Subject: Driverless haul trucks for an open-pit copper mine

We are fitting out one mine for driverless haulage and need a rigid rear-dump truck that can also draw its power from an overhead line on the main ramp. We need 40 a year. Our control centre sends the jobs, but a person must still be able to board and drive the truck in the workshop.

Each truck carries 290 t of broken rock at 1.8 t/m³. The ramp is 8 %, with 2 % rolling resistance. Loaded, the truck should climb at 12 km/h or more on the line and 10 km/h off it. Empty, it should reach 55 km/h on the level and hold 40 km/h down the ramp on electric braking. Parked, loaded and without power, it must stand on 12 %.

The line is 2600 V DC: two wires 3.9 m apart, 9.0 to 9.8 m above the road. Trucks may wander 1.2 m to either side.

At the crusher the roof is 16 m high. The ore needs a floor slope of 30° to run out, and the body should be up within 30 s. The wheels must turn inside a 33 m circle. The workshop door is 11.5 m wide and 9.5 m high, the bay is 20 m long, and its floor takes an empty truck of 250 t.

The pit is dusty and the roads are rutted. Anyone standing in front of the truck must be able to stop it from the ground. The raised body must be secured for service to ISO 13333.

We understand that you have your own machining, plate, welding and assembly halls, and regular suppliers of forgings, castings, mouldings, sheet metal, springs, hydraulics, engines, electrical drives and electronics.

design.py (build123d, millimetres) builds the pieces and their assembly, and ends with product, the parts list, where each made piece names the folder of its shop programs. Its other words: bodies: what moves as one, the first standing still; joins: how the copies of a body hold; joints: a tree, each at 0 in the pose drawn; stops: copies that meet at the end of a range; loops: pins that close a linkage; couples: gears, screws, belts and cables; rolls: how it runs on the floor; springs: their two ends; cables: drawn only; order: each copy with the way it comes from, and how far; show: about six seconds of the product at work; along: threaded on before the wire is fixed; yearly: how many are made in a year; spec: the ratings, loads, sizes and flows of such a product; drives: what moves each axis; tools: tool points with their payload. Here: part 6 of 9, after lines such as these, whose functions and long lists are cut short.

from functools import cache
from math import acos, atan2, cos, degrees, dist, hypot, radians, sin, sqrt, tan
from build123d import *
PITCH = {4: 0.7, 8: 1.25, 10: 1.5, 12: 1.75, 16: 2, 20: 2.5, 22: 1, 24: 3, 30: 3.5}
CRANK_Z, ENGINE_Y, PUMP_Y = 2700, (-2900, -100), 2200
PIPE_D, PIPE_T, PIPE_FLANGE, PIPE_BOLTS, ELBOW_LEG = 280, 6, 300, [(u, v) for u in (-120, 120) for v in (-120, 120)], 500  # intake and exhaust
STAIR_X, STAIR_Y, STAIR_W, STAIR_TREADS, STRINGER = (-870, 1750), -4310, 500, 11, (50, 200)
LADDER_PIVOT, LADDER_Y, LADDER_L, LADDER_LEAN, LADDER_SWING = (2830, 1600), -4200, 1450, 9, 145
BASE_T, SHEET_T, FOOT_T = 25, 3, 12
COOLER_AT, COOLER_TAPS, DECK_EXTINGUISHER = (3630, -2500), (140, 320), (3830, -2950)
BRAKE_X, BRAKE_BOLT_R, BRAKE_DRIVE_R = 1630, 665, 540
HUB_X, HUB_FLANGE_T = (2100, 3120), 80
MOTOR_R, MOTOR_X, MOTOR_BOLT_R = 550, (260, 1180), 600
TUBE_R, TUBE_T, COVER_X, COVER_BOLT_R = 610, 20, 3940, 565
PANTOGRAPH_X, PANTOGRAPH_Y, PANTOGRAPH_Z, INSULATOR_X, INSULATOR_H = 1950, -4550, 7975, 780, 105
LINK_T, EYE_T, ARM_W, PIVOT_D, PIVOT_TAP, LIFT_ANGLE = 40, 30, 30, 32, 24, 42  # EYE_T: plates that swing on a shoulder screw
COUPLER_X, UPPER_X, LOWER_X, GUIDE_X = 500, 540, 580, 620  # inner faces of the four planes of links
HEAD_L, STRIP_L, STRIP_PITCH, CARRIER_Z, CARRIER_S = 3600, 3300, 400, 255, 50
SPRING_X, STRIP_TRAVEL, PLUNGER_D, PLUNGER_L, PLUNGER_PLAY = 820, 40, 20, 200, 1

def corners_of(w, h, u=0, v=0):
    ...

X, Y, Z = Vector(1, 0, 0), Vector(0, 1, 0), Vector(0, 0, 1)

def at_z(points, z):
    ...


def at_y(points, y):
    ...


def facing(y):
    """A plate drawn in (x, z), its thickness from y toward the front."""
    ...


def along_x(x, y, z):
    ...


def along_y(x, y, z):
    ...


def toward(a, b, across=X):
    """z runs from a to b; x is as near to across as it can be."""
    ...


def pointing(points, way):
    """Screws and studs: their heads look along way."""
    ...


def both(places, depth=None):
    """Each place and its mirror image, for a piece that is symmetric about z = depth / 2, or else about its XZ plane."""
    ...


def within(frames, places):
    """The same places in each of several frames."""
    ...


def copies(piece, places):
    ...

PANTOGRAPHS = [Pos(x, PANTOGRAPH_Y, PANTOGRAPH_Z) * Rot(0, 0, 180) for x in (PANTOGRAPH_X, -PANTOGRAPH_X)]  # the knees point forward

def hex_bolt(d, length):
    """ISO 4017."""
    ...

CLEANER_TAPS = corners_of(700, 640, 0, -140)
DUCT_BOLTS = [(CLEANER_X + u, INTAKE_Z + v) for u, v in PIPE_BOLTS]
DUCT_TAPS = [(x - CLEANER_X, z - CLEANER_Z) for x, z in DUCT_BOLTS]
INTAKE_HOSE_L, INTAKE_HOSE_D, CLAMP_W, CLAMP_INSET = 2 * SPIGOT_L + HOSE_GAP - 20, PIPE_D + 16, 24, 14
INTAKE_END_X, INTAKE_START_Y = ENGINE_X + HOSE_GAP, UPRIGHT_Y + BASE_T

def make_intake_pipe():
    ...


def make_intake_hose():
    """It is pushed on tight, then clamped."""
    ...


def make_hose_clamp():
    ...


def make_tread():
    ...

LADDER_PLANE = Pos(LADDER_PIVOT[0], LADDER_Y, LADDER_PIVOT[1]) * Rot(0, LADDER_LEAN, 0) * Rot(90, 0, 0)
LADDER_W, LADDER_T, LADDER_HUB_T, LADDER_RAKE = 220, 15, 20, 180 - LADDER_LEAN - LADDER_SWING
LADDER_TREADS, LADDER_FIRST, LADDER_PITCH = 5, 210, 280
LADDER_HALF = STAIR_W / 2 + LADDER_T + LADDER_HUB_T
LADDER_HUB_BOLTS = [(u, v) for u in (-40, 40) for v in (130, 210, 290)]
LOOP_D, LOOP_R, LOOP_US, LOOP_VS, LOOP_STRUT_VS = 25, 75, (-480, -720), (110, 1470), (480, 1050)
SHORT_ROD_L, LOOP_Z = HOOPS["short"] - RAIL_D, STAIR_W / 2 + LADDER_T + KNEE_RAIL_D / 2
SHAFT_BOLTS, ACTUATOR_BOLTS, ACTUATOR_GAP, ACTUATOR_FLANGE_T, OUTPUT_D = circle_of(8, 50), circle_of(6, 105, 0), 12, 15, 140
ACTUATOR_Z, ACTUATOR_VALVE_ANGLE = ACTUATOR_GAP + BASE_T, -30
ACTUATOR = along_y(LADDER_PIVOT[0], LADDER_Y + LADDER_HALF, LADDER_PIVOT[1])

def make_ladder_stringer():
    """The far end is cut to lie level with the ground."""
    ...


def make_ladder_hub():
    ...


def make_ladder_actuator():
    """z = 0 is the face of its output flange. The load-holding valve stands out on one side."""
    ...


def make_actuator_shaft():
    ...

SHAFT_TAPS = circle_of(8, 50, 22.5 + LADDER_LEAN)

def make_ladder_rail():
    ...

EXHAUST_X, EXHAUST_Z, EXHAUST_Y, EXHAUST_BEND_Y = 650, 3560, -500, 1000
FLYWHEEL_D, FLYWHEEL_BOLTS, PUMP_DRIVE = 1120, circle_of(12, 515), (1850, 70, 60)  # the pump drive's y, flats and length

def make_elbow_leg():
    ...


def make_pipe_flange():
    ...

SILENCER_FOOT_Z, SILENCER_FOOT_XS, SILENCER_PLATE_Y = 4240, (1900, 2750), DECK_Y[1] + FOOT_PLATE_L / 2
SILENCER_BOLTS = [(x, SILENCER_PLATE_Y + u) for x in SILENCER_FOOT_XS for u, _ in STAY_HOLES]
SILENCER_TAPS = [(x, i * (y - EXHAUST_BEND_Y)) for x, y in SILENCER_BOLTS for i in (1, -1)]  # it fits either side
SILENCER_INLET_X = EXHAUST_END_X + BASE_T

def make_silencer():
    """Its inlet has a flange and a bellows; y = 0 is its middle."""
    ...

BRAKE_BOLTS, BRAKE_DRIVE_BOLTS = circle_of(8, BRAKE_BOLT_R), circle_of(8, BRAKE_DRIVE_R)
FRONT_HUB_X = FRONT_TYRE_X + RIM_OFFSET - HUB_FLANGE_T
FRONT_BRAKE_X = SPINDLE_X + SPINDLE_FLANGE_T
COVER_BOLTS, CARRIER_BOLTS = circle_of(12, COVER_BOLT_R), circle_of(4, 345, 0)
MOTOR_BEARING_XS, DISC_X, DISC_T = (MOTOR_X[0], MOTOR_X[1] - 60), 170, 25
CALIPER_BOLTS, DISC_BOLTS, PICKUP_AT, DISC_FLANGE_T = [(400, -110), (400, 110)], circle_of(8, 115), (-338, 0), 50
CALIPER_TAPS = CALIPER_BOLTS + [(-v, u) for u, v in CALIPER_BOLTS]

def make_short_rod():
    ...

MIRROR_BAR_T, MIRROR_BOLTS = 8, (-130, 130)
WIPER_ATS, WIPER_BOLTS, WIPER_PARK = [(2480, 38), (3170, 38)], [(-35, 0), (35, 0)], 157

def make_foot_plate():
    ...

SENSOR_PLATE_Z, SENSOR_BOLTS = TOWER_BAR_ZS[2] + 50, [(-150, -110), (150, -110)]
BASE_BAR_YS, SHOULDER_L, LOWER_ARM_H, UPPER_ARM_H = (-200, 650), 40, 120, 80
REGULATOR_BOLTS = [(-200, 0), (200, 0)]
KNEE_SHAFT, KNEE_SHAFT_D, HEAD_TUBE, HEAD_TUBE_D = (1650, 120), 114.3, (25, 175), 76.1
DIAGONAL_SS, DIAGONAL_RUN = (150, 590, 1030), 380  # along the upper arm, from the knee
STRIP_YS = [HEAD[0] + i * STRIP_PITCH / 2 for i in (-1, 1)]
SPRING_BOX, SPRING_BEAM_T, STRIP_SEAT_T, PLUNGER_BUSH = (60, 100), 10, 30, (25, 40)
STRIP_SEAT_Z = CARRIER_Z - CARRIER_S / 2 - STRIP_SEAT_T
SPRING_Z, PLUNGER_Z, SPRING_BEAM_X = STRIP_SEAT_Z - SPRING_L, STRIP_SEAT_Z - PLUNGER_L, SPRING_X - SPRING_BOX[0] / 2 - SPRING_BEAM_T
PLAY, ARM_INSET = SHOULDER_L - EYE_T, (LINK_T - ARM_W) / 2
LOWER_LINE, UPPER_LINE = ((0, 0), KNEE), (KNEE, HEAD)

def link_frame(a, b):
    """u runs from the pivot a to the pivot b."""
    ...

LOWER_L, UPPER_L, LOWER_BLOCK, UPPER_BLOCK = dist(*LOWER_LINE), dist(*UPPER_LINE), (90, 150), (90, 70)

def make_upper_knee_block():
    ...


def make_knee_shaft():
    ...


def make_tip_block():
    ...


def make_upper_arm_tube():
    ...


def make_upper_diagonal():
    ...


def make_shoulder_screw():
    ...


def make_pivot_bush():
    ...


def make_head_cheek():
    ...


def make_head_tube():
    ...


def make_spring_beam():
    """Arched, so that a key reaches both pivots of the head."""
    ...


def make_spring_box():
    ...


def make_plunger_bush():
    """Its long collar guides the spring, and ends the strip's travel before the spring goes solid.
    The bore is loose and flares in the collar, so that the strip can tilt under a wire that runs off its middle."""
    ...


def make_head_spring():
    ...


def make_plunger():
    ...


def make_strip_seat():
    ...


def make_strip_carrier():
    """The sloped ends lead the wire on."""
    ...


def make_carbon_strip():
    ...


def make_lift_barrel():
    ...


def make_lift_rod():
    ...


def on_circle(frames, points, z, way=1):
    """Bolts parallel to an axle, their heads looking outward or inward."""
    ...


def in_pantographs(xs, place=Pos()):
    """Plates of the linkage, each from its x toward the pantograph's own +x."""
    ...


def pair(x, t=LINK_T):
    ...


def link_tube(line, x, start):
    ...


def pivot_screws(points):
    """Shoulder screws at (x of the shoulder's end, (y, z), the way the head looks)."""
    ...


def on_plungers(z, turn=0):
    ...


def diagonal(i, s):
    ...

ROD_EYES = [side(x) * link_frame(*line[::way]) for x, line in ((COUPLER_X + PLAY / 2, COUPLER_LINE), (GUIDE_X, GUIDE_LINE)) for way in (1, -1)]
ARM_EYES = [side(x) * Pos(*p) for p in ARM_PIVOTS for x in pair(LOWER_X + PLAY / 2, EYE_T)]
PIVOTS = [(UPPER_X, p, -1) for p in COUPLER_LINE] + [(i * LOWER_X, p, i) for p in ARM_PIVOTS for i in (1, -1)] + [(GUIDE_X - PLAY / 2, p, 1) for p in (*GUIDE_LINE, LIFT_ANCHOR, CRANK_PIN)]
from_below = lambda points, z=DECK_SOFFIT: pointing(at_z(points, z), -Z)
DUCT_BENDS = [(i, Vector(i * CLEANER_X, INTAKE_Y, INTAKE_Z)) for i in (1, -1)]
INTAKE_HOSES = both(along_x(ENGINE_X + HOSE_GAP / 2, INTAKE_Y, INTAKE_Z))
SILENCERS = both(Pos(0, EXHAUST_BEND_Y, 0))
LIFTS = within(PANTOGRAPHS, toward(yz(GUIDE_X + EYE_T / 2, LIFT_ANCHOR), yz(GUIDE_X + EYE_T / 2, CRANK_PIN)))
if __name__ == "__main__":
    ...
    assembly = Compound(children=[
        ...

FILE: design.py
        *copies(make_upper_arm_tube(), within(PANTOGRAPHS, [link_tube(UPPER_LINE, x + LINK_T / 2, UPPER_BLOCK[0]) for x in pair(UPPER_X)])),  # Upper arm tube
        *copies(make_upper_diagonal(), within(PANTOGRAPHS, [diagonal(i, s) for i, s in zip((1, -1, 1), DIAGONAL_SS)])),  # Upper diagonal
        *copies(make_upper_knee_block(), in_pantographs(pair(UPPER_X), link_frame(*UPPER_LINE))),  # Upper knee block
        *copies(make_knee_shaft(), within(PANTOGRAPHS, along_x(-UPPER_X, *KNEE_SHAFT))),  # Knee shaft
        *copies(make_tip_block(), in_pantographs(pair(UPPER_X), link_frame(*UPPER_LINE))),  # Tip block
        *copies(make_head_cheek(), in_pantographs(pair(LOWER_X + PLAY / 2, EYE_T))),  # Head cheek
        *copies(make_head_tube(), within(PANTOGRAPHS, along_x(-SPRING_BEAM_X, *HEAD_TUBE))),  # Head tube
        *copies(make_spring_beam(), in_pantographs(pair(SPRING_BEAM_X, SPRING_BEAM_T))),  # Spring beam
        *copies(make_spring_box(), on_plungers(PLUNGER_Z)),  # Spring box
        *copies(make_plunger_bush(), on_plungers(SPRING_Z)),  # Plunger bush
        *copies(make_head_spring(), on_plungers(SPRING_Z)),  # Head spring
        *copies(make_plunger(), on_plungers(PLUNGER_Z, 180)),  # Plunger
        *copies(make_strip_seat(), on_plungers(STRIP_SEAT_Z)),  # Strip seat
        *copies(make_strip_carrier(), within(PANTOGRAPHS, [along_x(-HEAD_L / 2, y, CARRIER_Z) for y in STRIP_YS])),  # Strip carrier
        *copies(make_carbon_strip(), within(PANTOGRAPHS, [Pos(0, 0, CARRIER_Z + CARRIER_S / 2) * facing(y) for y in STRIP_YS])),  # Carbon strip
        *copies(make_lift_barrel(), LIFTS),  # Lift barrel
        *copies(make_lift_rod(), LIFTS),  # Lift rod
        *copies(make_pivot_bush(), within(PANTOGRAPHS, ROD_EYES + ARM_EYES)),  # Pivot bush

        *copies(make_shoulder_screw(), pivot_screws(PIVOTS)),  # Shoulder screw
        # ---- boarding ladder
        *copies(make_ladder_stringer(), [LADDER_PLANE * Pos(0, 0, z) for z in pair(STAIR_W / 2, LADDER_T)]),  # Ladder stringer
        *copies(make_tread(), [LADDER_PLANE * Pos(0, LADDER_FIRST + LADDER_PITCH * k, -STAIR_W / 2) * Rot(0, 0, -LADDER_RAKE) for k in range(LADDER_TREADS)]),  # Tread
        *copies(make_short_rod(), [LADDER_PLANE * along_x(LOOP_US[0] + LOOP_D / 2, v, i * LOOP_Z) for i in (1, -1) for v in LOOP_STRUT_VS]),  # Short rod
        *copies(make_ladder_rail(), [LADDER_PLANE * Pos(0, 0, i * LOOP_Z) for i in (1, -1)]),  # Ladder rail
        *copies(make_ladder_hub(), [LADDER_PLANE * Pos(0, 0, z) for z in pair(LADDER_HALF - LADDER_HUB_T, LADDER_HUB_T)]),  # Ladder hub
        *copies(make_ladder_actuator(), ACTUATOR),  # Ladder actuator
        *copies(make_actuator_shaft(), ACTUATOR),  # Actuator shaft
        *copies(make_pivot_bush(), Pos(LADDER_PIVOT[0], 0, LADDER_PIVOT[1]) * facing(LADDER_Y - LADDER_HALF - PLAY / 2)),  # Pivot bush
        *copies(make_shoulder_screw(), LADDER_PLANE * Pos(0, 0, LADDER_HALF + SHOULDER_L)),  # Shoulder screw
        *copies(hex_bolt(12, 35), [p for i in (1, -1) for p in on_circle([LADDER_PLANE], LADDER_HUB_BOLTS, i * LADDER_HALF, i)]),  # Bolt M12x35
        *copies(hex_bolt(12, 35), on_circle([ACTUATOR], ACTUATOR_BOLTS, ACTUATOR_Z + ACTUATOR_FLANGE_T)),  # Bolt M12x35
        *copies(hex_bolt(12, 35), on_circle([LADDER_PLANE], SHAFT_BOLTS, LADDER_HUB_T - LADDER_HALF)),  # Bolt M12x35
        # ---- intake ducts
        *copies(make_pipe_flange(), [Pos(bend.X, 0, bend.Z) * facing(INTAKE_START_Y) for _, bend in DUCT_BENDS]),  # Pipe flange
        *copies(make_elbow_leg(), [toward((bend.X, INTAKE_START_Y, bend.Z), bend, i * Z) for i, bend in DUCT_BENDS]),  # Elbow leg
        *copies(make_intake_pipe(), [toward((i * INTAKE_END_X, bend.Y, bend.Z), bend, -i * Z) for i, bend in DUCT_BENDS]),  # Intake pipe
        *copies(make_intake_hose(), INTAKE_HOSES),  # Intake hose
        *copies(make_hose_clamp(), within(INTAKE_HOSES, [Pos(0, 0, i * (INTAKE_HOSE_L / 2 - CLAMP_INSET - CLAMP_W / 2)) for i in (-1, 1)])),  # Hose clamp
        *copies(hex_bolt(16, 60), both([along_y(x, INTAKE_START_Y, z) for x, z in DUCT_BOLTS])),  # Bolt M16x60
        # ---- silencers
        *copies(make_silencer(), SILENCERS),  # Silencer
        *copies(make_foot_plate(), [Pos(i * x, SILENCER_PLATE_Y, SILENCER_FOOT_Z - BASE_T) * Rot(0, 0, 90) for i in (1, -1) for x in SILENCER_FOOT_XS]),  # Foot plate
        *copies(hex_bolt(16, 45), within(SILENCERS, pointing([(SILENCER_INLET_X - BASE_T, u, EXHAUST_Z + v) for u, v in PIPE_BOLTS], -X))),  # Bolt M16x45
        *copies(hex_bolt(16, 45), both(from_below(SILENCER_BOLTS, SILENCER_FOOT_Z - BASE_T))),  # Bolt M16x45
    ])


# ================================================================ the product
S355 = "structural steel S355"
S235 = "mild steel S235"
CRMO = "alloy steel 42CrMo4"
WEAR = "wear steel 450 HB"
CAST = "cast steel"
SPRING = "spring steel"
FR4 = "FR4"
NR = "rubber NR"
YELLOW = "#e0a02a paint"
DARK = "#2b343c paint"
GREY = "#6b7480 paint"
RED = "#8f2a2e paint"
ZINC = "zinc steel"
STEEL = "steel"
CHROME = "chrome"
RUBBER = "black rubber"
BRONZE = "bronze"
BLACK = "black plastic"
LAMP = "#f1ead2 plastic"
AMBER = "#e07a1a plastic"
GLASS = "#3c5f8c plastic"
COPPER = "copper"
BROWN = "#4a2a20 plastic"
GREEN = "green plastic"
UP, DOWN, LEFT, RIGHT, FRONT, REAR = (0, 0, 1), (0, 0, -1), (1, 0, 0), (-1, 0, 0), (0, -1, 0), (0, 1, 0)


def made(material, finish, *names):
    return {name: {"folder": name.lower().replace(" ", "_"), "material": material, "finish": finish} for name in names}


def bought(name, finish, grams, material=None, threads=None):
    return {"bought": name, "finish": finish, "grams": grams, **({"material": material} if material else {}), **({"threads": threads} if threads else {})}


def thread(male, d, start, end):
    return {"male": male, "d": d, "pitch": PITCH[d], "from": start, "to": end}


def taps(points, way, d, depth):
    return [thread(False, d, p, Vector(p) + way * depth) for p in points]


def stud(d, length):
    return [thread(True, d, (0, 0, 0), (0, 0, -length))]


def named(*names):
    """Copies' names; "Pin-1..3" stands for Pin-1, Pin-2 and Pin-3."""
    runs = [(piece, *numbers.partition("..")) for piece, numbers in (name.rsplit("-", 1) for name in names)]
    return [f"{piece}-{k}" for piece, first, _, last in runs for k in range(int(first), int(last or first) + 1)]


def every_other(names):
    return named(names)[::2]


def welds(copy, *others):
    return [[copy, other, "weld"] for other in named(*others)]


PER_PANTOGRAPH = {"Shoulder screw": 12, "Pivot bush": 10, "Base bar": 6, "Upper diagonal": 3,
                  **dict.fromkeys(("Base tube", "Rod eye", "Spring box", "Plunger bush", "Head spring", "Plunger", "Strip seat"), 4),
                  **dict.fromkeys(("Lift lug", "Lift regulator", "Lift barrel", "Lift rod", "Coupling rod", "Guide rod", "Knee shaft", "Head tube"), 1)}  # two of all others


def of_pantograph(k, *names):
    """The copies in pantograph k (0 or 1), named as in the first."""
    return [f"{piece}-{int(n) + k * PER_PANTOGRAPH.get(piece, 2)}" for piece, n in (name.rsplit("-", 1) for name in named(*names))]


def in_both_pantographs(how, copy, *others):
    return [[*of_pantograph(k, copy, other), how] for k in (0, 1) for other in named(*others)]


def coming(way):
    """way: (direction, travel), or a list of moves from the piece's place outward."""
    return {"path": way} if isinstance(way, list) else {"from": way[0], "travel": way[1]}


def together(way, *names):
    return {"put": named(*names), **coming(way)}


def in_turn(way, *names):
    return [{"put": [name], **coming(way)} for name in named(*names)]


def group(name, way, steps):
    return [{"group": name, "steps": steps}, {"put": ["@" + name], **coming(way)}]


PIECES = {
    **made(S355, YELLOW, "Horn bottom flange", "Straight flange", "Belly flange", "Arch flange", "Axle beam", "Axle beam end", "Horn web", "Waist web", "Belly web", "Arch web", "Tail web",
        "Horn top flange", "Riser flange", "Tail top flange", "Hoist tube", "Nose lug", "Cross tube", "Hoist tube cap", "Cross tube cap", "Tail saddle", "Tail plate",
        "Hose sleeve", "Hinge boss", "Hoist foot lug", "Strut top lug", "Link frame lug", "Anchor plate", "Engine bearer", "Pump bracket", "Collar cheek",
        "Collar inner wall", "Collar soffit", "Collar beam", "Strut pad", "Rear seat", "Accumulator pad", "Valve pad", "Bracket arm", "Tank pad", "Front cross member",
        "Outrigger", "Bumper", "Box end", "Tow eye", "Tower pad", "Upright", "Shield", "Front seat", "Platform", "Radiator side", "Ladder stile", "Ladder bracket",
        "Rear box shell", "Box rib", "Front box shell", "Box ring", "Nose side", "Nose shelf", "Nose plate", "Nose front", "Nose eye", "Strut foot lug",
        "Link post", "Link gusset", "Link axle lug", "Torque tube flange", "Torque tube", "Torque tube end", "Drive cover", "Hatch screen", "Hinge pin cap", "Link tube", "Strut plate",
        "Strut collar", "Strut housing", "Strut cap", "Knuckle yoke", "Steering arm", "Arm block", "Lower steering arm", "Hub cap", "Tie rod", "Subframe rail",
        "Subframe tie", "Oil tank hanger", "Fuel tank hanger", "Fuel tank wrapper", "Oil tank wrapper", "Tank end plate", "Filler boss", "Battery box base", "Deck girder", "Girder end",
        "Deck joist", "Deck tie", "Stay pad", "Left outer deck", "Left inner deck", "Middle deck", "Right inner deck", "Right outer deck",
        "Cabinet base", "Switch box base", "Front sill", "Rear sill", "Inner joist", "Outer joist", "Tail joist", "Tail joist cap", "Hinge lug", "Hoist head lug",
        "Front post web", "Rear post web", "Top rail", "Side bolster", "Shoulder cap", "Tail cap", "Rear post cap", "Front post plate", "Rear post plate", "Wall rib", "Knee cheek",
        "Knee cap", "Canopy rib", "Canopy panel", "Shoulder plate", "Canopy side", "Fascia", "Fascia lip"),
    **made(S235, YELLOW, "Ladder rung", "Air hood", "Hood side", "Battery box walls", "Battery box post", "Battery box roof", "Battery box door",
        "Cabinet lower back", "Cabinet upper back", "Cabinet side", "Cabinet post", "Cabinet roof", "Fan pad", "Cabinet door", "Switch box walls", "Switch box post", "Switch box roof",
        "Switch box door"),
    **made(S235, DARK, "Short rod", "Rail foot", "Rail leg", "Rail bend", "Long top rail", "Side top rail", "Rail post", "Front knee rail", "Side knee rail", "Front kick plate",
        "Side kick plate", "Right mirror frame", "Left mirror frame", "Control box walls", "Board carrier", "Control box post", "Control box roof", "Control box door", "Tread", "Stanchion",
        "Ladder rail", "Ladder guard", "Coupling rod", "Strip carrier", "Guide rod", "Knee shaft", "Head tube"),
    **made(CAST, YELLOW, "Wheel frame", "Rear hub", "Spindle", "Front hub"),
    **made(S355, STEEL, "Parking disc", "Ring gear support", "Strut gland", "Strut piston", "Rebound sleeve", "Bump ring", "Bearing retainer"),
    **made(CRMO, STEEL, "Nose pin", "Hinge pin"),
    **made(CRMO, ZINC, "Clevis pin", "Steering pin"),
    **made(S355, ZINC, "Pin cap"),
    **made(CRMO, CHROME, "Strut rod"),
    **made(S355, GREY, "Pipe flange"),
    **made(S235, GREY, "Exhaust pipe", "Elbow leg", "Intake pipe"),
    **made(S355, DARK, "Grille post", "Grille bar", "Upper lamp plate", "Lower lamp plate", "Front flap bar", "Radiator deck", "Grille band", "Mirror post", "Sensor bracket",
        "Right mirror bar", "Mirror stay", "Left mirror bar", "Cab floor", "Cab post", "Cab end wall", "Cab side wall", "Cab door post", "Cab roof tube",
        "Cab roof", "Control box base", "Stair foot", "Stringer", "Landing header", "Landing beam", "Beam cap", "Landing post", "Landing foot", "Landing plate", "Ladder stringer",
        "Ladder hub", "Ladder cheek", "Actuator bracket", "Cab cowl", "Screen frame", "Cab door",
        "Rear flap hanger", "Rear flap bar", "Tower foot", "Tower foot plate", "Tower foot cap", "Tower post", "Tower bar", "Lower brace",
        "Upper brace", "Tower gusset", "Top tie", "Top beam", "Tower prop", "Stay", "Foot plate", "Stay brace", "Sensor shelf", "Insulator pad", "Base bar",
        "Base tube", "Base cheek", "Lift lug", "Rod eye", "Head cheek", "Spring beam", "Spring box", "Strip seat"),
    **made(SPRING, DARK, "Head spring"),
    **made(NR, RUBBER, "Front flap", "Rear flap"),
    **made(FR4, GREEN, "Interface board"),
    **made(WEAR, YELLOW, "Floor panel", "Wall panel", "First side panel", "Second side panel", "Third side panel", "Fourth side panel", "Fifth side panel"),
    **made(S355, RED, "Lower arm tube", "Root block", "Lower knee block", "Upper arm tube", "Upper knee block", "Tip block"),
    **made(S235, RED, "Lower cross tube", "Upper diagonal"),
    "Hinge bush": bought("bronze plain bush 200 x 240.6 x 348", BRONZE, 42000),
    "Rear radar": bought("reversing radar 77 GHz with camera, 24 V 12 W, CAN, M12 stud", BLACK, 1400, "plastic", stud(12, 12)),
    "Turn lamp": bought("LED turn and marker lamp 24 V 10 W, M8 stud", AMBER, 500, "plastic", stud(8, 8)),
    "Body pad": bought("bonded rubber body pad 280 x 400 x 40", RUBBER, 7000, "rubber"),
    "Bolt M16x45": {"bought": "ISO4017 M16x45"},
    "Signal grommet": bought("rubber grommet for a 24 hole in 3 mm sheet, 15 bore", RUBBER, 4, "rubber"),
    "Long grommet": bought("rubber grommet for a 48 hole in 40 mm plate, 37 bore", RUBBER, 45, "rubber"),
    "Nose bearing ring": bought("spherical plain bearing 200 x 320 with spacers", STEEL, 20000, "steel"),
    "Nose ball": bought("spherical plain bearing 200 x 320 with spacers", STEEL, 26000, "steel"),
    "Motor frame": bought("AC induction traction motor 1100 kW, 18 kN m rated, 28 peak, 3000 rpm, blown", GREY, 1188000, "steel", taps(at_z(CALIPER_TAPS, MOTOR_X[0]), Z, 16, 40) + taps(at_z([PICKUP_AT], MOTOR_X[0]), Z, 12, 20)),
    "Motor stator": bought("AC induction traction motor 1100 kW, 18 kN m rated, 28 peak, 3000 rpm, blown", COPPER, 2050000, "steel"),
    "Motor rotor": bought("AC induction traction motor 1100 kW, 18 kN m rated, 28 peak, 3000 rpm, blown", STEEL, 1500000, "steel", taps(at_z(DISC_BOLTS, DISC_X + DISC_T), Z, 30, DISC_FLANGE_T)),
    "Bolt M24x90": {"bought": "ISO4017 M24x90 10.9"},
    "Speed pickup": bought("Hall speed pickup, two channels, 24 V, M12 stud", BLACK, 300, "steel", stud(12, 15)),
    "Bolt M30x70": bought("hexagon bolt ISO 4017 M30x70 10.9", ZINC, 590, "steel", stud(30, 70)),
    "Parking caliper": bought("spring-applied, oil-released disc brake caliper, 14 kN m", RED, 34000, "cast iron"),
    "Bolt M16x60": {"bought": "ISO4017 M16x60"},
    "Spring pin": bought("ISO 8752 slotted spring pin 40 x 80", STEEL, 470, "steel"),
    "Brake housing": bought("oil-cooled multi-disc brake, 1160 discs, spring applied on loss of pressure", YELLOW, 980000, "cast iron"),
    "Rear brake discs": bought("oil-cooled multi-disc brake, 1160 discs, spring applied on loss of pressure", STEEL, 580000, "steel", taps(at_z(BRAKE_DRIVE_BOLTS, HUB_X[0] - BRAKE_X), -Z, 24, 60)),
    "Rear face seal": bought("metal face seal 750 x 850 x 60", STEEL, 24000, "steel"),
    "Rear bearing cone": bought("tapered roller bearing 660 x 850 x 120", STEEL, 105000, "steel"),
    "Rear bearing cup": bought("tapered roller bearing 660 x 850 x 120", STEEL, 55000, "steel"),
    "Bolt M24x130": {"bought": "ISO4017 M24x130 10.9"},
    "Shaft seal": bought("radial shaft seal 130 x 170 x 15, FKM", RUBBER, 200, "rubber"),
    "Bolt M24x110": {"bought": "ISO4017 M24x110 10.9"},
    "Ring gear": bought("two-stage planetary reducer 32.45:1, 900 kN m peak", STEEL, 1050000, "steel"),
    "Sun shaft": bought("two-stage planetary reducer 32.45:1, 900 kN m peak", STEEL, 235000, "steel"),
    "First carrier": bought("two-stage planetary reducer 32.45:1, 900 kN m peak", STEEL, 560000, "steel"),
    "First planet": bought("two-stage planetary reducer 32.45:1, 900 kN m peak", STEEL, 98000, "steel"),
    "Second carrier": bought("two-stage planetary reducer 32.45:1, 900 kN m peak", YELLOW, 930000, "steel", taps(at_z(CARRIER_BOLTS, COVER_X), -Z, 24, 55)),
    "Second planet": bought("two-stage planetary reducer 32.45:1, 900 kN m peak", STEEL, 134000, "steel"),
    "Oil plug": bought("magnetic oil plug M16 with sealing ring", ZINC, 60, "steel", stud(16, 18)),
    "Bolt M30x130": bought("hexagon bolt ISO 4017 M30x130 10.9", ZINC, 870, "steel", stud(30, 130)),
    "Bolt M16x30": {"bought": "ISO4017 M16x30"},
    "Bolt M24x60": {"bought": "ISO4017 M24x60 10.9"},
    "Link end": bought("weld-on rod end with spherical plain bearing, 120 bore", YELLOW, 24000, "structural steel S355"),
    "Link ball": bought("weld-on rod end with spherical plain bearing, 120 bore", STEEL, 8000, "steel"),
    "Rear strut barrel": bought("nitrogen-over-oil suspension cylinder, 239 stroke, 1700 kN, with pressure sensor", YELLOW, 540000, "steel"),
    "Rear strut rod": bought("nitrogen-over-oil suspension cylinder, 239 stroke, 1700 kN, with pressure sensor", CHROME, 460000, "steel"),
    "Rear strut ball": bought("nitrogen-over-oil suspension cylinder, 239 stroke, 1700 kN, with pressure sensor", STEEL, 8000, "steel"),
    "Strut bush": bought("flanged bronze guide bush with rod seal and wiper 360 x 380 x 215", BRONZE, 23000),
    "Piston bush": bought("half shell of a split bronze guide bush 380 x 400.4 x 78.5", BRONZE, 4300),
    "Cap seal": bought("NBR square-section sealing ring 446 x 7", RUBBER, 85, "rubber"),
    "Strut sensor": bought("strut charge valve with pressure sensor 0 to 40 MPa, M24 stem", STEEL, 900, "steel", stud(24, 30)),
    "Front brake discs": bought("oil-cooled multi-disc brake, 1160 discs, spring applied on loss of pressure", STEEL, 820000, "steel", taps(at_z(BRAKE_DRIVE_BOLTS, FRONT_HUB_X - FRONT_BRAKE_X), -Z, 24, 60)),
    "Front face seal": bought("metal face seal 490 x 560 x 60", STEEL, 11000, "steel"),
    "Front bearing cone": bought("tapered roller bearing 420 x 560 x 100", STEEL, 42000, "steel"),
    "Front bearing cup": bought("tapered roller bearing 420 x 560 x 100", STEEL, 22000, "steel"),
    "Bolt M30x100": bought("hexagon bolt ISO 4017 M30x100 10.9", ZINC, 730, "steel", stud(30, 100)),
    "Steering barrel": bought("hydraulic steering cylinder 160 / 90 x 630, 19 MPa, with stroke sensor and spherical eyes", YELLOW, 92000, "steel"),
    "Steering rod": bought("hydraulic steering cylinder 160 / 90 x 630, 19 MPa, with stroke sensor and spherical eyes", CHROME, 70000, "steel"),
    "Steering ball": bought("hydraulic steering cylinder 160 / 90 x 630, 19 MPa, with stroke sensor and spherical eyes", STEEL, 2600, "steel"),
    "Tie rod end": bought("weld-on rod end with spherical plain bearing, 80 bore", YELLOW, 9000, "structural steel S355"),
    "Tie rod ball": bought("weld-on rod end with spherical plain bearing, 80 bore", STEEL, 2600, "steel"),
    "Engine": bought("V16 diesel engine, 60 litres, 2014 kW at 1900 rpm, with cooling fan", YELLOW, 9600000, "cast iron", taps([(i * EXHAUST_X + u, EXHAUST_Y, EXHAUST_Z - CRANK_Z + v) for i in (-1, 1) for u, v in PIPE_BOLTS], -Y, 16, 40) + taps(at_y(FLYWHEEL_BOLTS, ENGINE_Y[1]), -Y, 16, 40)),
    "Alternator": bought("traction alternator 2100 kVA, three-phase, with in-line blower", GREY, 4100000, "steel"),
    "Accumulators": bought("pair of piston accumulators 2 x 45 l, 21 MPa, in their clamps", DARK, 360000, "steel"),
    "Radiator": bought("radiator 3200 x 2600 with oil cooler and fan shroud, for 2014 kW", BLACK, 2400000, "copper", taps(at_z(corners_of(2700, 240), 0), Z, 16, 35)),
    "Grating": bought("louvre grating 825 x 1250 x 30, hollow upright slats at 50", GREY, 42000, "steel"),
    "Pumps": bought("gear pump 930 l/min with brake cooling section 400 l/min, steering piston pump 246 l/min and drive shaft", DARK, 330000, "cast iron"),
    "Valve block": bought("hydraulic manifold with hoist, steering, brake, ladder and pantograph solenoid valves, pressure switches and CAN input module, 24 V", DARK, 210000, "cast iron"),
    "Hoist barrel": bought("three-stage double-acting hoist cylinder 320 / 270 / 230 x 3210, 17.2 MPa, with end-position switch", YELLOW, 400000, "steel"),
    "Hoist first stage": bought("three-stage double-acting hoist cylinder 320 / 270 / 230 x 3210, 17.2 MPa, with end-position switch", CHROME, 155000, "steel"),
    "Hoist second stage": bought("three-stage double-acting hoist cylinder 320 / 270 / 230 x 3210, 17.2 MPa, with end-position switch", CHROME, 115000, "steel"),
    "Hoist rod": bought("three-stage double-acting hoist cylinder 320 / 270 / 230 x 3210, 17.2 MPa, with end-position switch", CHROME, 290000, "steel"),
    "Filler": bought("fast-fill coupling DN50 with breather cap and flange seal", DARK, 4500, "steel"),
    "Bolt M12x35": {"bought": "ISO4017 M12x35"},
    "Air cleaner": bought("two-element air cleaner with precleaner and dust cups, 150 m3/min", YELLOW, 310000, "steel", taps(at_y(CLEANER_TAPS + DUCT_TAPS, 0), -Y, 16, 35)),
    "Head lamp": bought("LED head lamp 24 V 15 W, 180 round, M12 stud", LAMP, 1600, "plastic", stud(12, 12)),
    "Front radar": bought("obstacle radar bar, three 77 GHz heads, 24 V 30 W, CAN", YELLOW, 22000, "aluminium"),
    "Fire tank": bought("fire suppression agent tank 57 kg in its floor bracket", RED, 105000, "steel", taps([(0, 0, 0)], Z, 16, 35)),
    "Extinguisher": bought("fire extinguisher 9 kg in its floor bracket", RED, 17000, "steel", taps([(0, 0, 0)], Z, 16, 35)),
    "Floor grommet": bought("rubber grommet for a 160 hole in 25 mm plate, 150 bore", RUBBER, 100, "rubber"),
    "Fuse block": bought("two-pole battery isolator 24 V 600 A, 2500 A cranking, with slow fuses of 800, 150 and 25 A", RED, 3500, "plastic"),
    "Battery": bought("lead-acid starting battery 24 V 220 Ah in its tray", BLACK, 120000, "plastic"),
    "Stop button": bought("emergency stop button, 22 mm, latching, two break contacts 10 A", RED, 120, "plastic", stud(22, 20)),
    "Stop button nut": bought("panel nut M22 x 1", BLACK, 5, "plastic", taps([(0, 0, 0)], Z, 22, 8)),
    "Bolt M8x16": {"bought": "ISO4017 M8x16"},
    "Right mirror": bought("convex mirror 290 x 580", BLACK, 6000, "plastic", taps([(0, 0, z) for z in MIRROR_BOLTS], Y, 12, 35)),
    "Left mirror": bought("flat mirror 300 x 1180", BLACK, 12000, "plastic", taps([(0, 0, z) for z in MIRROR_BOLTS], Y, 12, 35)),
    "Antenna": bought("GNSS antenna, two bands, M12 stud", GREY, 600, "plastic", stud(12, 12)),
    "Lidar": bought("scanning lidar, 200 m, 24 V 20 W, Ethernet, M12 stud", BLACK, 2500, "aluminium", stud(12, 12)),
    "Console": bought("operator's console with steering wheel, hoist lever and stop button", BLACK, 70000, "plastic"),
    "Seat": bought("sprung operator's seat", BLACK, 55000, "steel"),
    "Door seal": bought("EPDM sponge door seal 20 x 14, a closed frame", RUBBER, 560, "foam"),
    "Hinge butt": bought("weld-on butt hinge 120 with 14 pin and opening stop", DARK, 1300, "mild steel S235"),
    "Hinge leaf": bought("weld-on butt hinge 120 with 14 pin and opening stop", DARK, 800, "mild steel S235"),
    "Door latch": bought("weld-on slam latch with pull handle, inside release and striker", DARK, 1900, "mild steel S235"),
    "Door striker": bought("weld-on slam latch with pull handle, inside release and striker", DARK, 900, "mild steel S235"),
    "Windscreen": bought("laminated safety glass 1660 x 860 x 8", GLASS, 28000, "glass"),
    "Side window": bought("toughened safety glass 320 x 730 x 8", GLASS, 4500, "glass"),
    "Cab window": bought("toughened safety glass 490 x 680 x 8", GLASS, 6500, "glass"),
    "Wiper": bought("windscreen wiper 24 V 40 W with arm and 530 blade", BLACK, 1700, "steel", taps(at_z(WIPER_BOLTS, 0), Z, 8, 16)),
    "Beacon": bought("LED warning and mode beacon 24 V 12 W, M10 stud", AMBER, 700, "plastic", stud(10, 10)),
    "Cabinet fan": bought("axial fan 560 with guard and filter, 400 V 1.5 kW, 2 m3/s", GREY, 32000, "aluminium"),
    "Power grommet": bought("rubber grommet for a 44 hole in 3 mm sheet, 36 bore", RUBBER, 11, "rubber"),
    "Inverter": bought("IGBT traction inverter 2600 V DC, 1100 kW, 900 A peak, with DC link capacitors", GREY, 780000, "aluminium"),
    "Rectifier": bought("rectifier and retard chopper 2600 V DC, 4 MW, with 400 V auxiliary output", GREY, 700000, "aluminium"),
    "Line reactor": bought("line filter reactor 3 kV 1500 A", COPPER, 520000, "steel"),
    "Line contactor": bought("DC line contactor 3 kV 1500 A with fuse, 24 V coil", GREY, 45000, "plastic"),
    "Board spacer": bought("brass spacer 4.5 x 8 x 12", BRONZE, 3.5),
    "Screw M4x20": {"bought": "ISO4762 M4x20"},
    "Autonomy computer": bought("autonomy computer with GNSS receiver, inertial unit and radio, 24 V 60 W", GREY, 14000, "aluminium"),
    "Grid box": bought("fan-cooled retarding grid, two tiers, 4 MW", YELLOW, 2700000, "steel", taps(at_z(corners_of(1500, 1500), 0), Z, 16, 35)),
    "Cab cooler": bought("cab air conditioner 24 V, 4 kW", YELLOW, 48000, "steel", taps(at_z(corners_of(*COOLER_TAPS), 0), Z, 16, 35)),
    "Tyre": bought("53/80 R63 radial earthmover tyre on a 63 x 36 five-piece rim", RUBBER, 4300000, "rubber"),
    "Inner rim": bought("53/80 R63 radial earthmover tyre on a 63 x 36 five-piece rim", YELLOW, 1400000, "steel"),
    "Rim": bought("53/80 R63 radial earthmover tyre on a 63 x 36 five-piece rim", YELLOW, 1450000, "steel"),
    "Wire sensor": bought("overhead wire position sensor and junction box, 24 V 40 W, CAN", DARK, 16000, "aluminium", taps(at_z(SENSOR_BOLTS, 0), Z, 12, 35)),
    "Insulator": bought("post insulator 3 kV, 105 high, M16 stud and insert", BROWN, 2600, "plastic", stud(16, 18) + taps([(0, 0, INSULATOR_H)], -Z, 16, 30)),
    "Shoulder screw": bought("shoulder screw 32 x 40, M24, 12.9, as ISO 7379", STEEL, 560, "steel", [thread(True, PIVOT_TAP, (0, 0, -SHOULDER_L), (0, 0, -SHOULDER_L - 27))]),
    "Carbon strip": bought("metal-impregnated carbon contact strip 3300 x 50 x 25, 800 A", BLACK, 9500, "carbon"),
    "Pivot bush": bought("bronze plain bush 32 x 40 x 38", BRONZE, 150),
    "Plunger bush": bought("bronze guide bush with collar 21 x 25 x 40, flared collar 30 x 60", BRONZE, 210),
    "Plunger": bought("shoulder screw 20 x 200, M16, as ISO 7379", STEEL, 600, "steel", [thread(True, 16, (0, 0, -PLUNGER_L), (0, 0, -PLUNGER_L - 22))]),
    "Lift regulator": bought("bladder accumulator 10 l with pressure-reducing valve, 19 MPa, on its foot", DARK, 48000, "steel", taps(at_z(REGULATOR_BOLTS, 0), Z, 16, 30)),
    "Ladder actuator": bought("helical rotary actuator 2.8 kN m at 19 MPa, 180 degrees, with load-holding valve, accumulator and end-position switch", DARK, 52000, "steel"),
    "Actuator shaft": bought("helical rotary actuator 2.8 kN m at 19 MPa, 180 degrees, with load-holding valve, accumulator and end-position switch", STEEL, 17000, "steel", taps(at_z(SHAFT_TAPS, 0), Z, 12, 25)),
    "Intake hose": bought("hump hose 280 x 180, EPDM", RUBBER, 1900, "rubber"),
    "Hose clamp": bought("T-bolt hose clamp 296, 24 wide", STEEL, 380, "stainless steel 304"),
    "Silencer": bought("exhaust silencer 480 x 1700 for 1000 kW, with inlet bellows and side outlet", GREY, 310000, "steel",
                       taps([(SILENCER_INLET_X, u, EXHAUST_Z + v) for u, v in PIPE_BOLTS], X, 16, 30) + taps(at_z(SILENCER_TAPS, SILENCER_FOOT_Z), Z, 16, 35)),
    "Lift barrel": bought("hydraulic cylinder 63 / 32 x 130, 19 MPa", DARK, 6000, "steel"),
    "Lift rod": bought("hydraulic cylinder 63 / 32 x 130, 19 MPa", CHROME, 3000, "steel"),
}

BODIES = {
    "frame": ["Bumper-1"],
    "rear axle": named("Rear box shell-1", "Air hood-1", "Hood side-1..2", "Box rib-1..2", "Front box shell-1", "Box ring-1..2", "Nose side-1..2", "Nose shelf-1..2", "Nose plate-1",
        "Nose plate-2", "Nose front-1", "Nose eye-1", "Strut foot lug-1..4", "Link post-1", "Link gusset-1", "Link axle lug-1..2", "Signal grommet-1..4", "Long grommet-1..6",
        "Long grommet-7..10", "Nose bearing ring-1", "Wheel frame-1..2", "Motor frame-1..2", "Motor stator-1..2", "Bolt M24x90-1..52", "Speed pickup-1..2",
        "Parking caliper-1..4", "Bolt M16x60-1..8", "Spring pin-1..8", "Spring pin-17..48", "Brake housing-1..2", "Rear bearing cone-1..4", "Ring gear support-1..2", "Shaft seal-1..2",
        "Bolt M24x110-1..20", "Ring gear-1..2", "Bolt M30x130-1..80", "Hatch screen-1", "Bolt M16x30-1..4", "Bolt M24x60-3", "Bolt M24x60-5", "Bolt M24x60-7", "Link ball-1",
        "Rear strut ball-3..4", "Clevis pin-1", "Clevis pin-3", "Clevis pin-5", "Pin cap-1", "Pin cap-3", "Pin cap-5"),
    "left rotor": named("Motor rotor-1", "Parking disc-1", "Bolt M30x70-1..8", "Sun shaft-1"),
    "right rotor": named("Motor rotor-2", "Parking disc-2", "Bolt M30x70-9..16", "Sun shaft-2"),
    "left rear wheel": named("Spring pin-9..12", "Spring pin-49..54", "Rear brake discs-1", "Rear face seal-1", "Rear bearing cup-1", "Rear bearing cup-3", "Rear hub-1", "Bolt M24x130-1..8",
        "Bolt M24x110-21..23", "Bolt M24x110-27..42", "Second carrier-1", "Torque tube flange-1", "Torque tube-1", "Torque tube end-1", "Drive cover-1", "Oil plug-1",
        "Bolt M30x130-101..130", "Bolt M30x100-33..62", "Tyre-1", "Tyre-3", "Inner rim-1", "Rim-1"),
    "right rear wheel": named("Spring pin-13..16", "Spring pin-55..60", "Rear brake discs-2", "Rear face seal-2", "Rear bearing cup-2", "Rear bearing cup-4", "Rear hub-2",
        "Bolt M24x130-9..16", "Bolt M24x110-24..26", "Bolt M24x110-43..58", "Second carrier-2", "Torque tube flange-2", "Torque tube-2", "Torque tube end-2", "Drive cover-2", "Oil plug-2",
        "Bolt M30x130-131..160", "Bolt M30x100-63..92", "Tyre-2", "Tyre-4", "Inner rim-2", "Rim-2"),
    "left carrier": named("First carrier-1"),
    "right carrier": named("First carrier-2"),
    "left first planet 1": named("First planet-1"),
    "left first planet 2": named("First planet-2"),
    "left first planet 3": named("First planet-3"),
    "right first planet 1": named("First planet-4"),
    "right first planet 2": named("First planet-5"),
    "right first planet 3": named("First planet-6"),
    "left second planet 1": named("Second planet-1"),
    "left second planet 2": named("Second planet-2"),
    "left second planet 3": named("Second planet-3"),
    "right second planet 1": named("Second planet-4"),
    "right second planet 2": named("Second planet-5"),
    "right second planet 3": named("Second planet-6"),
    "side link": named("Link tube-1", "Link end-1..2"),
    "left strut barrel": named("Rear strut barrel-1"),
    "right strut barrel": named("Rear strut barrel-2"),
    "left strut rod": named("Rear strut rod-1"),
    "right strut rod": named("Rear strut rod-2"),
    "left knuckle": named("Bolt M24x90-53..60", "Bolt M24x90-69..74", "Spring pin-77..80", "Spring pin-85..88", "Brake housing-3", "Bolt M24x130-17..20", "Bolt M24x110-59..62",
        "Bolt M24x60-10..11", "Strut rod-1", "Strut piston-1", "Rebound sleeve-1", "Bump ring-1", "Piston bush-1..2", "Spindle-1", "Knuckle yoke-1..2", "Steering arm-1", "Arm block-1",
        "Lower steering arm-1", "Front bearing cone-1", "Front bearing cone-3", "Bearing retainer-1", "Steering ball-3", "Tie rod ball-1", "Steering pin-2..3", "Pin cap-8..9"),
    "right knuckle": named("Bolt M24x90-61..68", "Bolt M24x90-75..80", "Spring pin-81..84", "Spring pin-89..92", "Brake housing-4", "Bolt M24x130-21..24", "Bolt M24x110-63..66",
        "Bolt M24x60-13..14", "Strut rod-2", "Strut piston-2", "Rebound sleeve-2", "Bump ring-2", "Piston bush-3..4", "Spindle-2", "Knuckle yoke-3..4", "Steering arm-2", "Arm block-2",
        "Lower steering arm-2", "Front bearing cone-2", "Front bearing cone-4", "Bearing retainer-2", "Steering ball-4", "Tie rod ball-2", "Steering pin-5..6", "Pin cap-11..12"),
    "left front wheel": named("Bolt M16x45-13..18", "Spring pin-93..96", "Bolt M24x130-25..32", "Oil plug-3", "Front brake discs-1", "Front face seal-1", "Front bearing cup-1",
        "Front bearing cup-3", "Front hub-1", "Hub cap-1", "Bolt M30x100-93..122", "Tyre-5", "Rim-3"),
    "right front wheel": named("Bolt M16x45-19..24", "Spring pin-97..100", "Bolt M24x130-33..40", "Oil plug-4", "Front brake discs-2", "Front face seal-2", "Front bearing cup-2",
        "Front bearing cup-4", "Front hub-2", "Hub cap-2", "Bolt M30x100-123..152", "Tyre-6", "Rim-4"),
    "left steering barrel": named("Steering barrel-1"),
    "right steering barrel": named("Steering barrel-2"),
    "left steering rod": named("Steering rod-1"),
    "right steering rod": named("Steering rod-2"),
    "tie rod": named("Tie rod-1", "Tie rod end-1..2"),
    "left hoist barrel": named("Hoist barrel-1"),
    "right hoist barrel": named("Hoist barrel-2"),
    "left hoist first stage": named("Hoist first stage-1"),
    "right hoist first stage": named("Hoist first stage-2"),
    "left hoist second stage": named("Hoist second stage-1"),
    "right hoist second stage": named("Hoist second stage-2"),
    "left hoist rod": named("Hoist rod-1"),
    "right hoist rod": named("Hoist rod-2"),
    "body": named("Hinge pin cap-3..6", "Bolt M24x60-45..50", "Clevis pin-9..10", "Pin cap-15..16", "Bolt M12x35-27..32", "Floor panel-1..15", "Wall panel-1..5", "Front sill-1..2",
        "Rear sill-1..2", "Inner joist-1..8", "Outer joist-1..16", "Tail joist-1..2", "Tail joist cap-1..2", "Hinge lug-1..4", "Hoist head lug-1..4", "Tow eye-3..4", "First side panel-1..2",
        "Second side panel-1..2", "Third side panel-1..2", "Fourth side panel-1..2", "Fifth side panel-1..2", "Front post web-1..2", "Rear post web-1..2", "Top rail-1..2",
        "Side bolster-1..2", "Shoulder cap-1..2", "Tail cap-1..2", "Rear post cap-1..2", "Front post plate-1..2", "Rear post plate-1..2", "Wall rib-1..9", "Knee cheek-1..18",
        "Knee cap-1..9", "Canopy rib-1..9", "Canopy panel-1..10", "Shoulder plate-1..2", "Canopy side-1..2", "Fascia-1..4", "Fascia lip-1..4", "Rear flap hanger-1..2", "Rear flap-1..2", "Rear flap bar-1..2",
        "Hinge pin-1..2"),
    "ladder": named("Ladder stringer-1..2", "Tread-12..16", "Short rod-8..11", "Ladder rail-1..2", "Ladder hub-1..2", "Actuator shaft-1", "Shoulder screw-25", "Bolt M12x35-35..46", "Bolt M12x35-53..60"),
    "inner door": named("Cab door-1", "Hinge leaf-1..2", "Door latch-1", "Cab window-1"),
    "outer door": named("Cab door-2", "Hinge leaf-3..4", "Door latch-2", "Cab window-2"),
}
PANTOGRAPH_BODIES = {
    "coupling rod": ("Coupling rod-1", "Rod eye-1..2", "Pivot bush-1..2"),
    "guide rod": ("Guide rod-1", "Rod eye-3..4", "Pivot bush-3..4"),
    "lower arm": ("Lower arm tube-1..2", "Lower cross tube-1..2", "Root block-1..2", "Lower knee block-1..2", "Pivot bush-5..8", "Shoulder screw-9", "Shoulder screw-12"),
    "upper arm": ("Upper arm tube-1..2", "Upper diagonal-1..3", "Upper knee block-1..2", "Knee shaft-1", "Tip block-1..2", "Shoulder screw-2", "Shoulder screw-5..8"),
    "head": ("Head cheek-1..2", "Head tube-1", "Spring beam-1..2", "Spring box-1..4", "Plunger bush-1..4", "Pivot bush-9..10", "Shoulder screw-10"),
    "rear strip": ("Strip carrier-1", "Carbon strip-1", "Strip seat-1..2", "Plunger-1..2"),
    "front strip": ("Strip carrier-2", "Carbon strip-2", "Strip seat-3..4", "Plunger-3..4"),
    "lift barrel": ("Lift barrel-1",),
    "lift rod": ("Lift rod-1",),
}
BODIES.update({f"{hand} {body}": of_pantograph(k, *names) for k, hand in enumerate(("left", "right")) for body, names in PANTOGRAPH_BODIES.items()})

DUCTS = list(zip(named("Elbow leg-3..4"), named("Pipe flange-5..6"), named("Intake pipe-1..2")))
# What the feet of the handrails' legs and posts stand on, and the knee rail that ends on each leg.
LEFT_DECK, RIGHT_DECK, NOSE_DECK = "Left outer deck-1", "Right outer deck-1", "Radiator deck-1"
FOOT_FLOORS = ["Left inner deck-1", LEFT_DECK, RIGHT_DECK, "Right inner deck-1", *[NOSE_DECK] * 2, *[LEFT_DECK] * 4, *[RIGHT_DECK] * 4, *[NOSE_DECK] * 4, *["Landing plate-1"] * 4, *["Bumper-1"] * 3, "Platform-2",
               LEFT_DECK, RIGHT_DECK, NOSE_DECK, *[LEFT_DECK] * 2, *[RIGHT_DECK] * 2,
               "Left inner deck-1", LEFT_DECK, "Middle deck-1", "Left inner deck-1", RIGHT_DECK, "Right inner deck-1", LEFT_DECK, "Middle deck-1", "Right inner deck-1"]
TOP_RAILS = named("Long top rail-1..3", "Side top rail-1..4")
KNEE_RAILS = named("Front knee rail-1..6", "Side knee rail-1..8") + [rod for rod in named("Short rod-4..7", "Short rod-2..3") for _ in range(2)]

# Welds are MAG fillets and butts; bushes, cups and yokes that are pressed are shrunk in.
# Bolts are torqued and, like the shoulder screws, locked with anaerobic adhesive; faces that hold oil have flange sealant.
JOINS = [
    *welds("Straight flange-1", "Horn bottom flange-1"),
    *welds("Straight flange-2", "Horn bottom flange-2"),
    *welds("Belly flange-1", "Straight flange-1"),
    *welds("Belly flange-2", "Straight flange-2"),
    *welds("Arch flange-1", "Belly flange-1"),
    *welds("Arch flange-2", "Belly flange-2"),
    *welds("Straight flange-3", "Arch flange-1"),
    *welds("Straight flange-4", "Arch flange-2"),
    *welds("Axle beam-1", "Straight flange-1..2"),
    *welds("Axle beam end-1", "Axle beam-1"),
    *welds("Axle beam end-2", "Axle beam-1"),
    *welds("Horn web-1", "Horn bottom flange-1"),
    *welds("Horn web-2", "Horn bottom flange-1"),
    *welds("Horn web-3", "Horn bottom flange-2"),
    *welds("Horn web-4", "Horn bottom flange-2"),
    *welds("Waist web-1", "Horn bottom flange-1", "Straight flange-1", "Belly flange-1", "Horn web-1"),
    *welds("Waist web-2", "Horn bottom flange-1", "Straight flange-1", "Belly flange-1", "Horn web-2"),
    *welds("Waist web-3", "Horn bottom flange-2", "Straight flange-2", "Belly flange-2", "Horn web-3"),
    *welds("Waist web-4", "Horn bottom flange-2", "Straight flange-2", "Belly flange-2", "Horn web-4"),
    *welds("Belly web-1", "Belly flange-1", "Arch flange-1", "Waist web-1"),
    *welds("Belly web-2", "Belly flange-1", "Arch flange-1", "Waist web-2"),
    *welds("Belly web-3", "Belly flange-2", "Arch flange-2", "Waist web-3"),
    *welds("Belly web-4", "Belly flange-2", "Arch flange-2", "Waist web-4"),
    *welds("Arch web-1", "Arch flange-1", "Belly web-1"),
    *welds("Arch web-2", "Arch flange-1", "Belly web-2"),
    *welds("Arch web-3", "Arch flange-2", "Belly web-3"),
    *welds("Arch web-4", "Arch flange-2", "Belly web-4"),
    *welds("Tail web-1", "Straight flange-3", "Arch flange-1", "Arch web-1"),
    *welds("Tail web-2", "Straight flange-3", "Arch flange-1", "Arch web-2"),
    *welds("Tail web-3", "Straight flange-4", "Arch flange-2", "Arch web-3"),
    *welds("Tail web-4", "Straight flange-4", "Arch flange-2", "Arch web-4"),
    *welds("Horn top flange-1", "Horn web-1..2", "Waist web-1..2"),
    *welds("Horn top flange-2", "Horn web-3..4", "Waist web-3..4"),
    *welds("Straight flange-5", "Waist web-1..2", "Horn top flange-1"),
    *welds("Straight flange-6", "Waist web-3..4", "Horn top flange-2"),
    *welds("Riser flange-1", "Straight flange-5", "Waist web-1..2", "Belly web-1..2", "Arch web-1..2"),
    *welds("Riser flange-2", "Straight flange-6", "Waist web-3..4", "Belly web-3..4", "Arch web-3..4"),
    *welds("Tail top flange-1", "Arch web-1..2", "Tail web-1..2", "Riser flange-1"),
    *welds("Tail top flange-2", "Arch web-3..4", "Tail web-3..4", "Riser flange-2"),
    *welds("Hoist tube-1", "Belly web-1..4"),
    *welds("Nose lug-1", "Hoist tube-1"),
    *welds("Nose lug-2", "Hoist tube-1"),
    *welds("Cross tube-1", "Arch web-1..4"),
    *welds("Cross tube-2", "Tail web-1..4"),
    *welds("Hoist tube cap-1", "Hoist tube-1"),
    *welds("Hoist tube cap-2", "Hoist tube-1"),
    *welds("Cross tube cap-1", "Cross tube-2"),
    *welds("Cross tube cap-2", "Cross tube-2"),
    *welds("Tail saddle-1", "Cross tube-2"),
    *welds("Tail saddle-2", "Cross tube-2"),
    *welds("Tail plate-1", "Tail saddle-1..2"),
    *welds("Hose sleeve-1", "Belly web-1..2"),
    *welds("Hose sleeve-2", "Belly web-3..4"),
    *welds("Hinge boss-1", "Tail web-1..2"),
    *welds("Hinge boss-2", "Tail web-3..4"),
    *welds("Hoist foot lug-1", "Hoist tube-1"),
    *welds("Hoist foot lug-2", "Hoist tube-1"),
    *welds("Hoist foot lug-3", "Hoist tube-1"),
    *welds("Hoist foot lug-4", "Hoist tube-1"),
    *welds("Strut top lug-1", "Straight flange-3"),
    *welds("Strut top lug-2", "Straight flange-3"),
    *welds("Strut top lug-3", "Straight flange-4"),
    *welds("Strut top lug-4", "Straight flange-4"),
    *welds("Link frame lug-1", "Straight flange-3"),
    *welds("Link frame lug-2", "Straight flange-3"),
    *welds("Anchor plate-1", "Axle beam-1"),
    *welds("Anchor plate-2", "Axle beam-1"),
    *welds("Engine bearer-1", "Horn web-1", "Horn web-3"),
    *welds("Engine bearer-2", "Horn web-1", "Horn web-3"),
    *welds("Engine bearer-3", "Waist web-1", "Waist web-3"),
    *welds("Pump bracket-1", "Belly web-1", "Belly web-3"),
    *welds("Collar cheek-1", "Straight flange-1", "Straight flange-5", "Axle beam end-1", "Waist web-2"),
    *welds("Collar cheek-2", "Straight flange-1", "Straight flange-5", "Waist web-2"),
    *welds("Collar cheek-3", "Straight flange-2", "Straight flange-6", "Axle beam end-2", "Waist web-4"),
    *welds("Collar cheek-4", "Straight flange-2", "Straight flange-6", "Waist web-4"),
    *welds("Collar inner wall-1", "Straight flange-5", "Collar cheek-1..2"),
    *welds("Collar inner wall-2", "Straight flange-6", "Collar cheek-3..4"),
    *welds("Collar soffit-1", "Collar cheek-1..2"),
    *welds("Collar soffit-2", "Collar cheek-3..4"),
    *welds("Collar beam-1", "Collar cheek-1..4", "Collar inner wall-1..2"),
    *welds("Strut pad-1", "Collar cheek-1..2", "Collar soffit-1", "Collar beam-1"),
    *welds("Strut pad-2", "Collar cheek-3..4", "Collar soffit-2", "Collar beam-1"),
    *welds("Rear seat-1", "Collar beam-1"),
    *welds("Rear seat-2", "Collar beam-1"),
    *welds("Accumulator pad-1", "Collar cheek-2"),
    *welds("Accumulator pad-2", "Collar cheek-2"),
    *welds("Cross tube cap-3", "Cross tube-1"),
    *welds("Cross tube cap-4", "Cross tube-1"),
    *welds("Valve pad-1", "Waist web-2", "Belly web-2"),
    *welds("Bracket arm-1", "Belly web-2"),
    *welds("Bracket arm-2", "Arch web-2"),
    *welds("Bracket arm-3", "Belly web-4"),
    *welds("Bracket arm-4", "Arch web-4"),
    *welds("Tank pad-1", "Bracket arm-1"),
    *welds("Tank pad-2", "Bracket arm-2"),
    *welds("Tank pad-3", "Bracket arm-3"),
    *welds("Tank pad-4", "Bracket arm-4"),
    *welds("Front cross member-1", "Horn bottom flange-1..2", "Horn web-1", "Horn web-3"),

    *welds("Outrigger-1", "Horn bottom flange-1", "Horn web-2"),
    *welds("Outrigger-2", "Horn bottom flange-2", "Horn web-4"),
    *welds("Bumper-1", "Horn web-1..4", "Horn top flange-1..2"),
    *welds("Box end-1", "Bumper-1"),
    *welds("Box end-2", "Outrigger-1"),
    *welds("Box end-3", "Bumper-1"),
    *welds("Box end-4", "Outrigger-2"),
    *welds("Tow eye-1", "Horn bottom flange-1", "Horn web-2", "Bumper-1"),
    *welds("Tow eye-2", "Horn bottom flange-2", "Horn web-4", "Bumper-1"),
    *welds("Tower pad-1", "Bumper-1"),
    *welds("Tower pad-2", "Bumper-1"),
    *welds("Upright-1", "Outrigger-1"),
    *welds("Upright-2", "Outrigger-2"),
    *welds("Shield-1", "Upright-1"),
    *welds("Shield-2", "Upright-2"),
    *welds("Front seat-1", "Upright-1", "Shield-1"),
    *welds("Front seat-2", "Upright-2", "Shield-2"),
    *welds("Platform-1", "Horn top flange-1", "Shield-1"),
    *welds("Platform-2", "Horn top flange-2", "Shield-2", "Platform-1"),
    *welds("Radiator side-1", "Shield-1", "Platform-1"),
    *welds("Radiator side-2", "Shield-2", "Platform-2"),
    *welds("Ladder stile-1", "Platform-1"),
    *welds("Ladder stile-2", "Platform-1"),
    *welds("Ladder rung-1", "Ladder stile-1..2"),
    *welds("Ladder rung-2", "Ladder stile-1..2"),
    *welds("Ladder rung-3", "Ladder stile-1..2"),
    *welds("Ladder rung-4", "Ladder stile-1..2"),
    *welds("Ladder rung-5", "Ladder stile-1..2"),
    *welds("Ladder rung-6", "Ladder stile-1..2"),
    *welds("Ladder rung-7", "Ladder stile-1..2"),
    *welds("Ladder rung-8", "Ladder stile-1..2"),
    *welds("Ladder bracket-1", "Radiator side-1", "Ladder stile-1"),
    *welds("Ladder bracket-2", "Radiator side-1", "Ladder stile-1"),
    *welds("Ladder bracket-3", "Radiator side-1", "Ladder stile-1"),
    *welds("Ladder bracket-4", "Radiator side-1", "Ladder stile-1"),
    *welds("Ladder bracket-5", "Radiator side-1", "Ladder stile-2"),
    *welds("Ladder bracket-6", "Radiator side-1", "Ladder stile-2"),
    *welds("Ladder bracket-7", "Radiator side-1", "Ladder stile-2"),
    *welds("Ladder bracket-8", "Radiator side-1", "Ladder stile-2"),
    *welds("Air hood-1", "Rear box shell-1"),
    *welds("Hood side-1", "Rear box shell-1", "Air hood-1"),
    *welds("Hood side-2", "Rear box shell-1", "Air hood-1"),
    *welds("Box rib-1", "Rear box shell-1"),
    *welds("Box rib-2", "Rear box shell-1"),
    *welds("Front box shell-1", "Rear box shell-1", "Box rib-1..2"),
    *welds("Box ring-1", "Rear box shell-1", "Front box shell-1"),
    *welds("Box ring-2", "Rear box shell-1", "Front box shell-1"),
    *welds("Nose side-1", "Front box shell-1"),
    *welds("Nose side-2", "Front box shell-1"),
    *welds("Nose shelf-1", "Nose side-1..2"),
    *welds("Nose shelf-2", "Nose side-1..2"),
    *welds("Nose plate-1", "Front box shell-1", "Nose side-1..2"),
    *welds("Nose plate-2", "Front box shell-1", "Nose side-1..2"),
    *welds("Nose front-1", "Nose side-1..2", "Nose shelf-1..2"),
    *welds("Nose eye-1", "Nose front-1"),
    *welds("Strut foot lug-1", "Rear box shell-1"),
    *welds("Strut foot lug-2", "Rear box shell-1"),
    *welds("Strut foot lug-3", "Rear box shell-1"),
    *welds("Strut foot lug-4", "Rear box shell-1"),
    *welds("Link post-1", "Rear box shell-1"),
    *welds("Link gusset-1", "Rear box shell-1", "Link post-1"),
    *welds("Link axle lug-1", "Link post-1"),
    *welds("Link axle lug-2", "Link post-1"),
    *welds("Torque tube-1", "Torque tube flange-1"),
    *welds("Torque tube-2", "Torque tube flange-2"),
    *welds("Torque tube end-1", "Torque tube-1"),
    *welds("Torque tube end-2", "Torque tube-2"),
    *welds("Link end-1", "Link tube-1"),
    *welds("Link end-2", "Link tube-1"),
    *welds("Strut collar-1", "Strut plate-1"),
    *welds("Strut collar-2", "Strut plate-1"),
    *welds("Strut collar-3", "Strut plate-2"),
    *welds("Strut collar-4", "Strut plate-2"),
    *welds("Strut collar-5", "Strut plate-1"),
    *welds("Strut collar-6", "Strut plate-2"),
    *welds("Strut housing-1", "Strut collar-1..2", "Strut collar-5"),
    *welds("Strut housing-2", "Strut collar-3..4", "Strut collar-6"),
    *welds("Strut gland-1", "Strut housing-1"),
    *welds("Strut gland-2", "Strut housing-2"),
    *welds("Rebound sleeve-1", "Strut piston-1"),
    *welds("Rebound sleeve-2", "Strut piston-2"),
    *welds("Bump ring-1", "Strut piston-1"),
    *welds("Bump ring-2", "Strut piston-2"),
    *welds("Knuckle yoke-1", "Spindle-1"),
    *welds("Knuckle yoke-2", "Spindle-1"),
    *welds("Knuckle yoke-3", "Spindle-2"),
    *welds("Knuckle yoke-4", "Spindle-2"),
    *welds("Steering arm-1", "Knuckle yoke-1"),
    *welds("Steering arm-2", "Knuckle yoke-3"),
    *welds("Arm block-1", "Steering arm-1"),
    *welds("Arm block-2", "Steering arm-2"),
    *welds("Lower steering arm-1", "Arm block-1"),
    *welds("Lower steering arm-2", "Arm block-2"),
    *welds("Tie rod end-1", "Tie rod-1"),
    *welds("Tie rod end-2", "Tie rod-1"),
    *welds("Subframe tie-1", "Subframe rail-1..2"),
    *welds("Subframe tie-2", "Subframe rail-1..2"),
    *welds("Subframe tie-3", "Subframe rail-1..2"),
    *welds("Exhaust pipe-1", "Pipe flange-1"),
    *welds("Exhaust pipe-2", "Pipe flange-2"),
    *welds("Elbow leg-1", "Exhaust pipe-1"),
    *welds("Elbow leg-2", "Exhaust pipe-2"),
    *welds("Grille bar-1", "Grille post-1..2"),
    *welds("Grille bar-2", "Grille post-1..2"),
    *welds("Grille bar-3", "Grille post-1..2"),
    *welds("Grating-1", "Grille post-2", "Grille bar-1..2"),
    *welds("Grating-2", "Grille bar-1..2", "Grating-1"),
    *welds("Grating-3", "Grille bar-1..2", "Grating-2"),
    *welds("Grating-4", "Grille post-1", "Grille bar-1..2", "Grating-3"),
    *welds("Grating-5", "Grille post-2", "Grille bar-2..3"),
    *welds("Grating-6", "Grille bar-2..3", "Grating-5"),
    *welds("Grating-7", "Grille bar-2..3", "Grating-6"),
    *welds("Grating-8", "Grille post-1", "Grille bar-2..3", "Grating-7"),
    *welds("Upper lamp plate-1", "Grating-8"),
    *welds("Upper lamp plate-2", "Grating-5"),
    *welds("Lower lamp plate-1", "Grating-4"),
    *welds("Lower lamp plate-2", "Grating-1"),
    *welds("Fuel tank wrapper-1", "Fuel tank hanger-1"),
    *welds("Fuel tank wrapper-2", "Fuel tank hanger-1", "Fuel tank wrapper-1"),
    *welds("Oil tank wrapper-1", "Oil tank hanger-1"),
    *welds("Oil tank wrapper-2", "Oil tank hanger-1", "Oil tank wrapper-1"),
    *welds("Tank end plate-1", "Oil tank wrapper-1..2"),
    *welds("Tank end plate-2", "Fuel tank wrapper-1..2"),
    *welds("Filler boss-1", "Tank end plate-2"),
    *welds("Filler boss-2", "Tank end plate-1"),
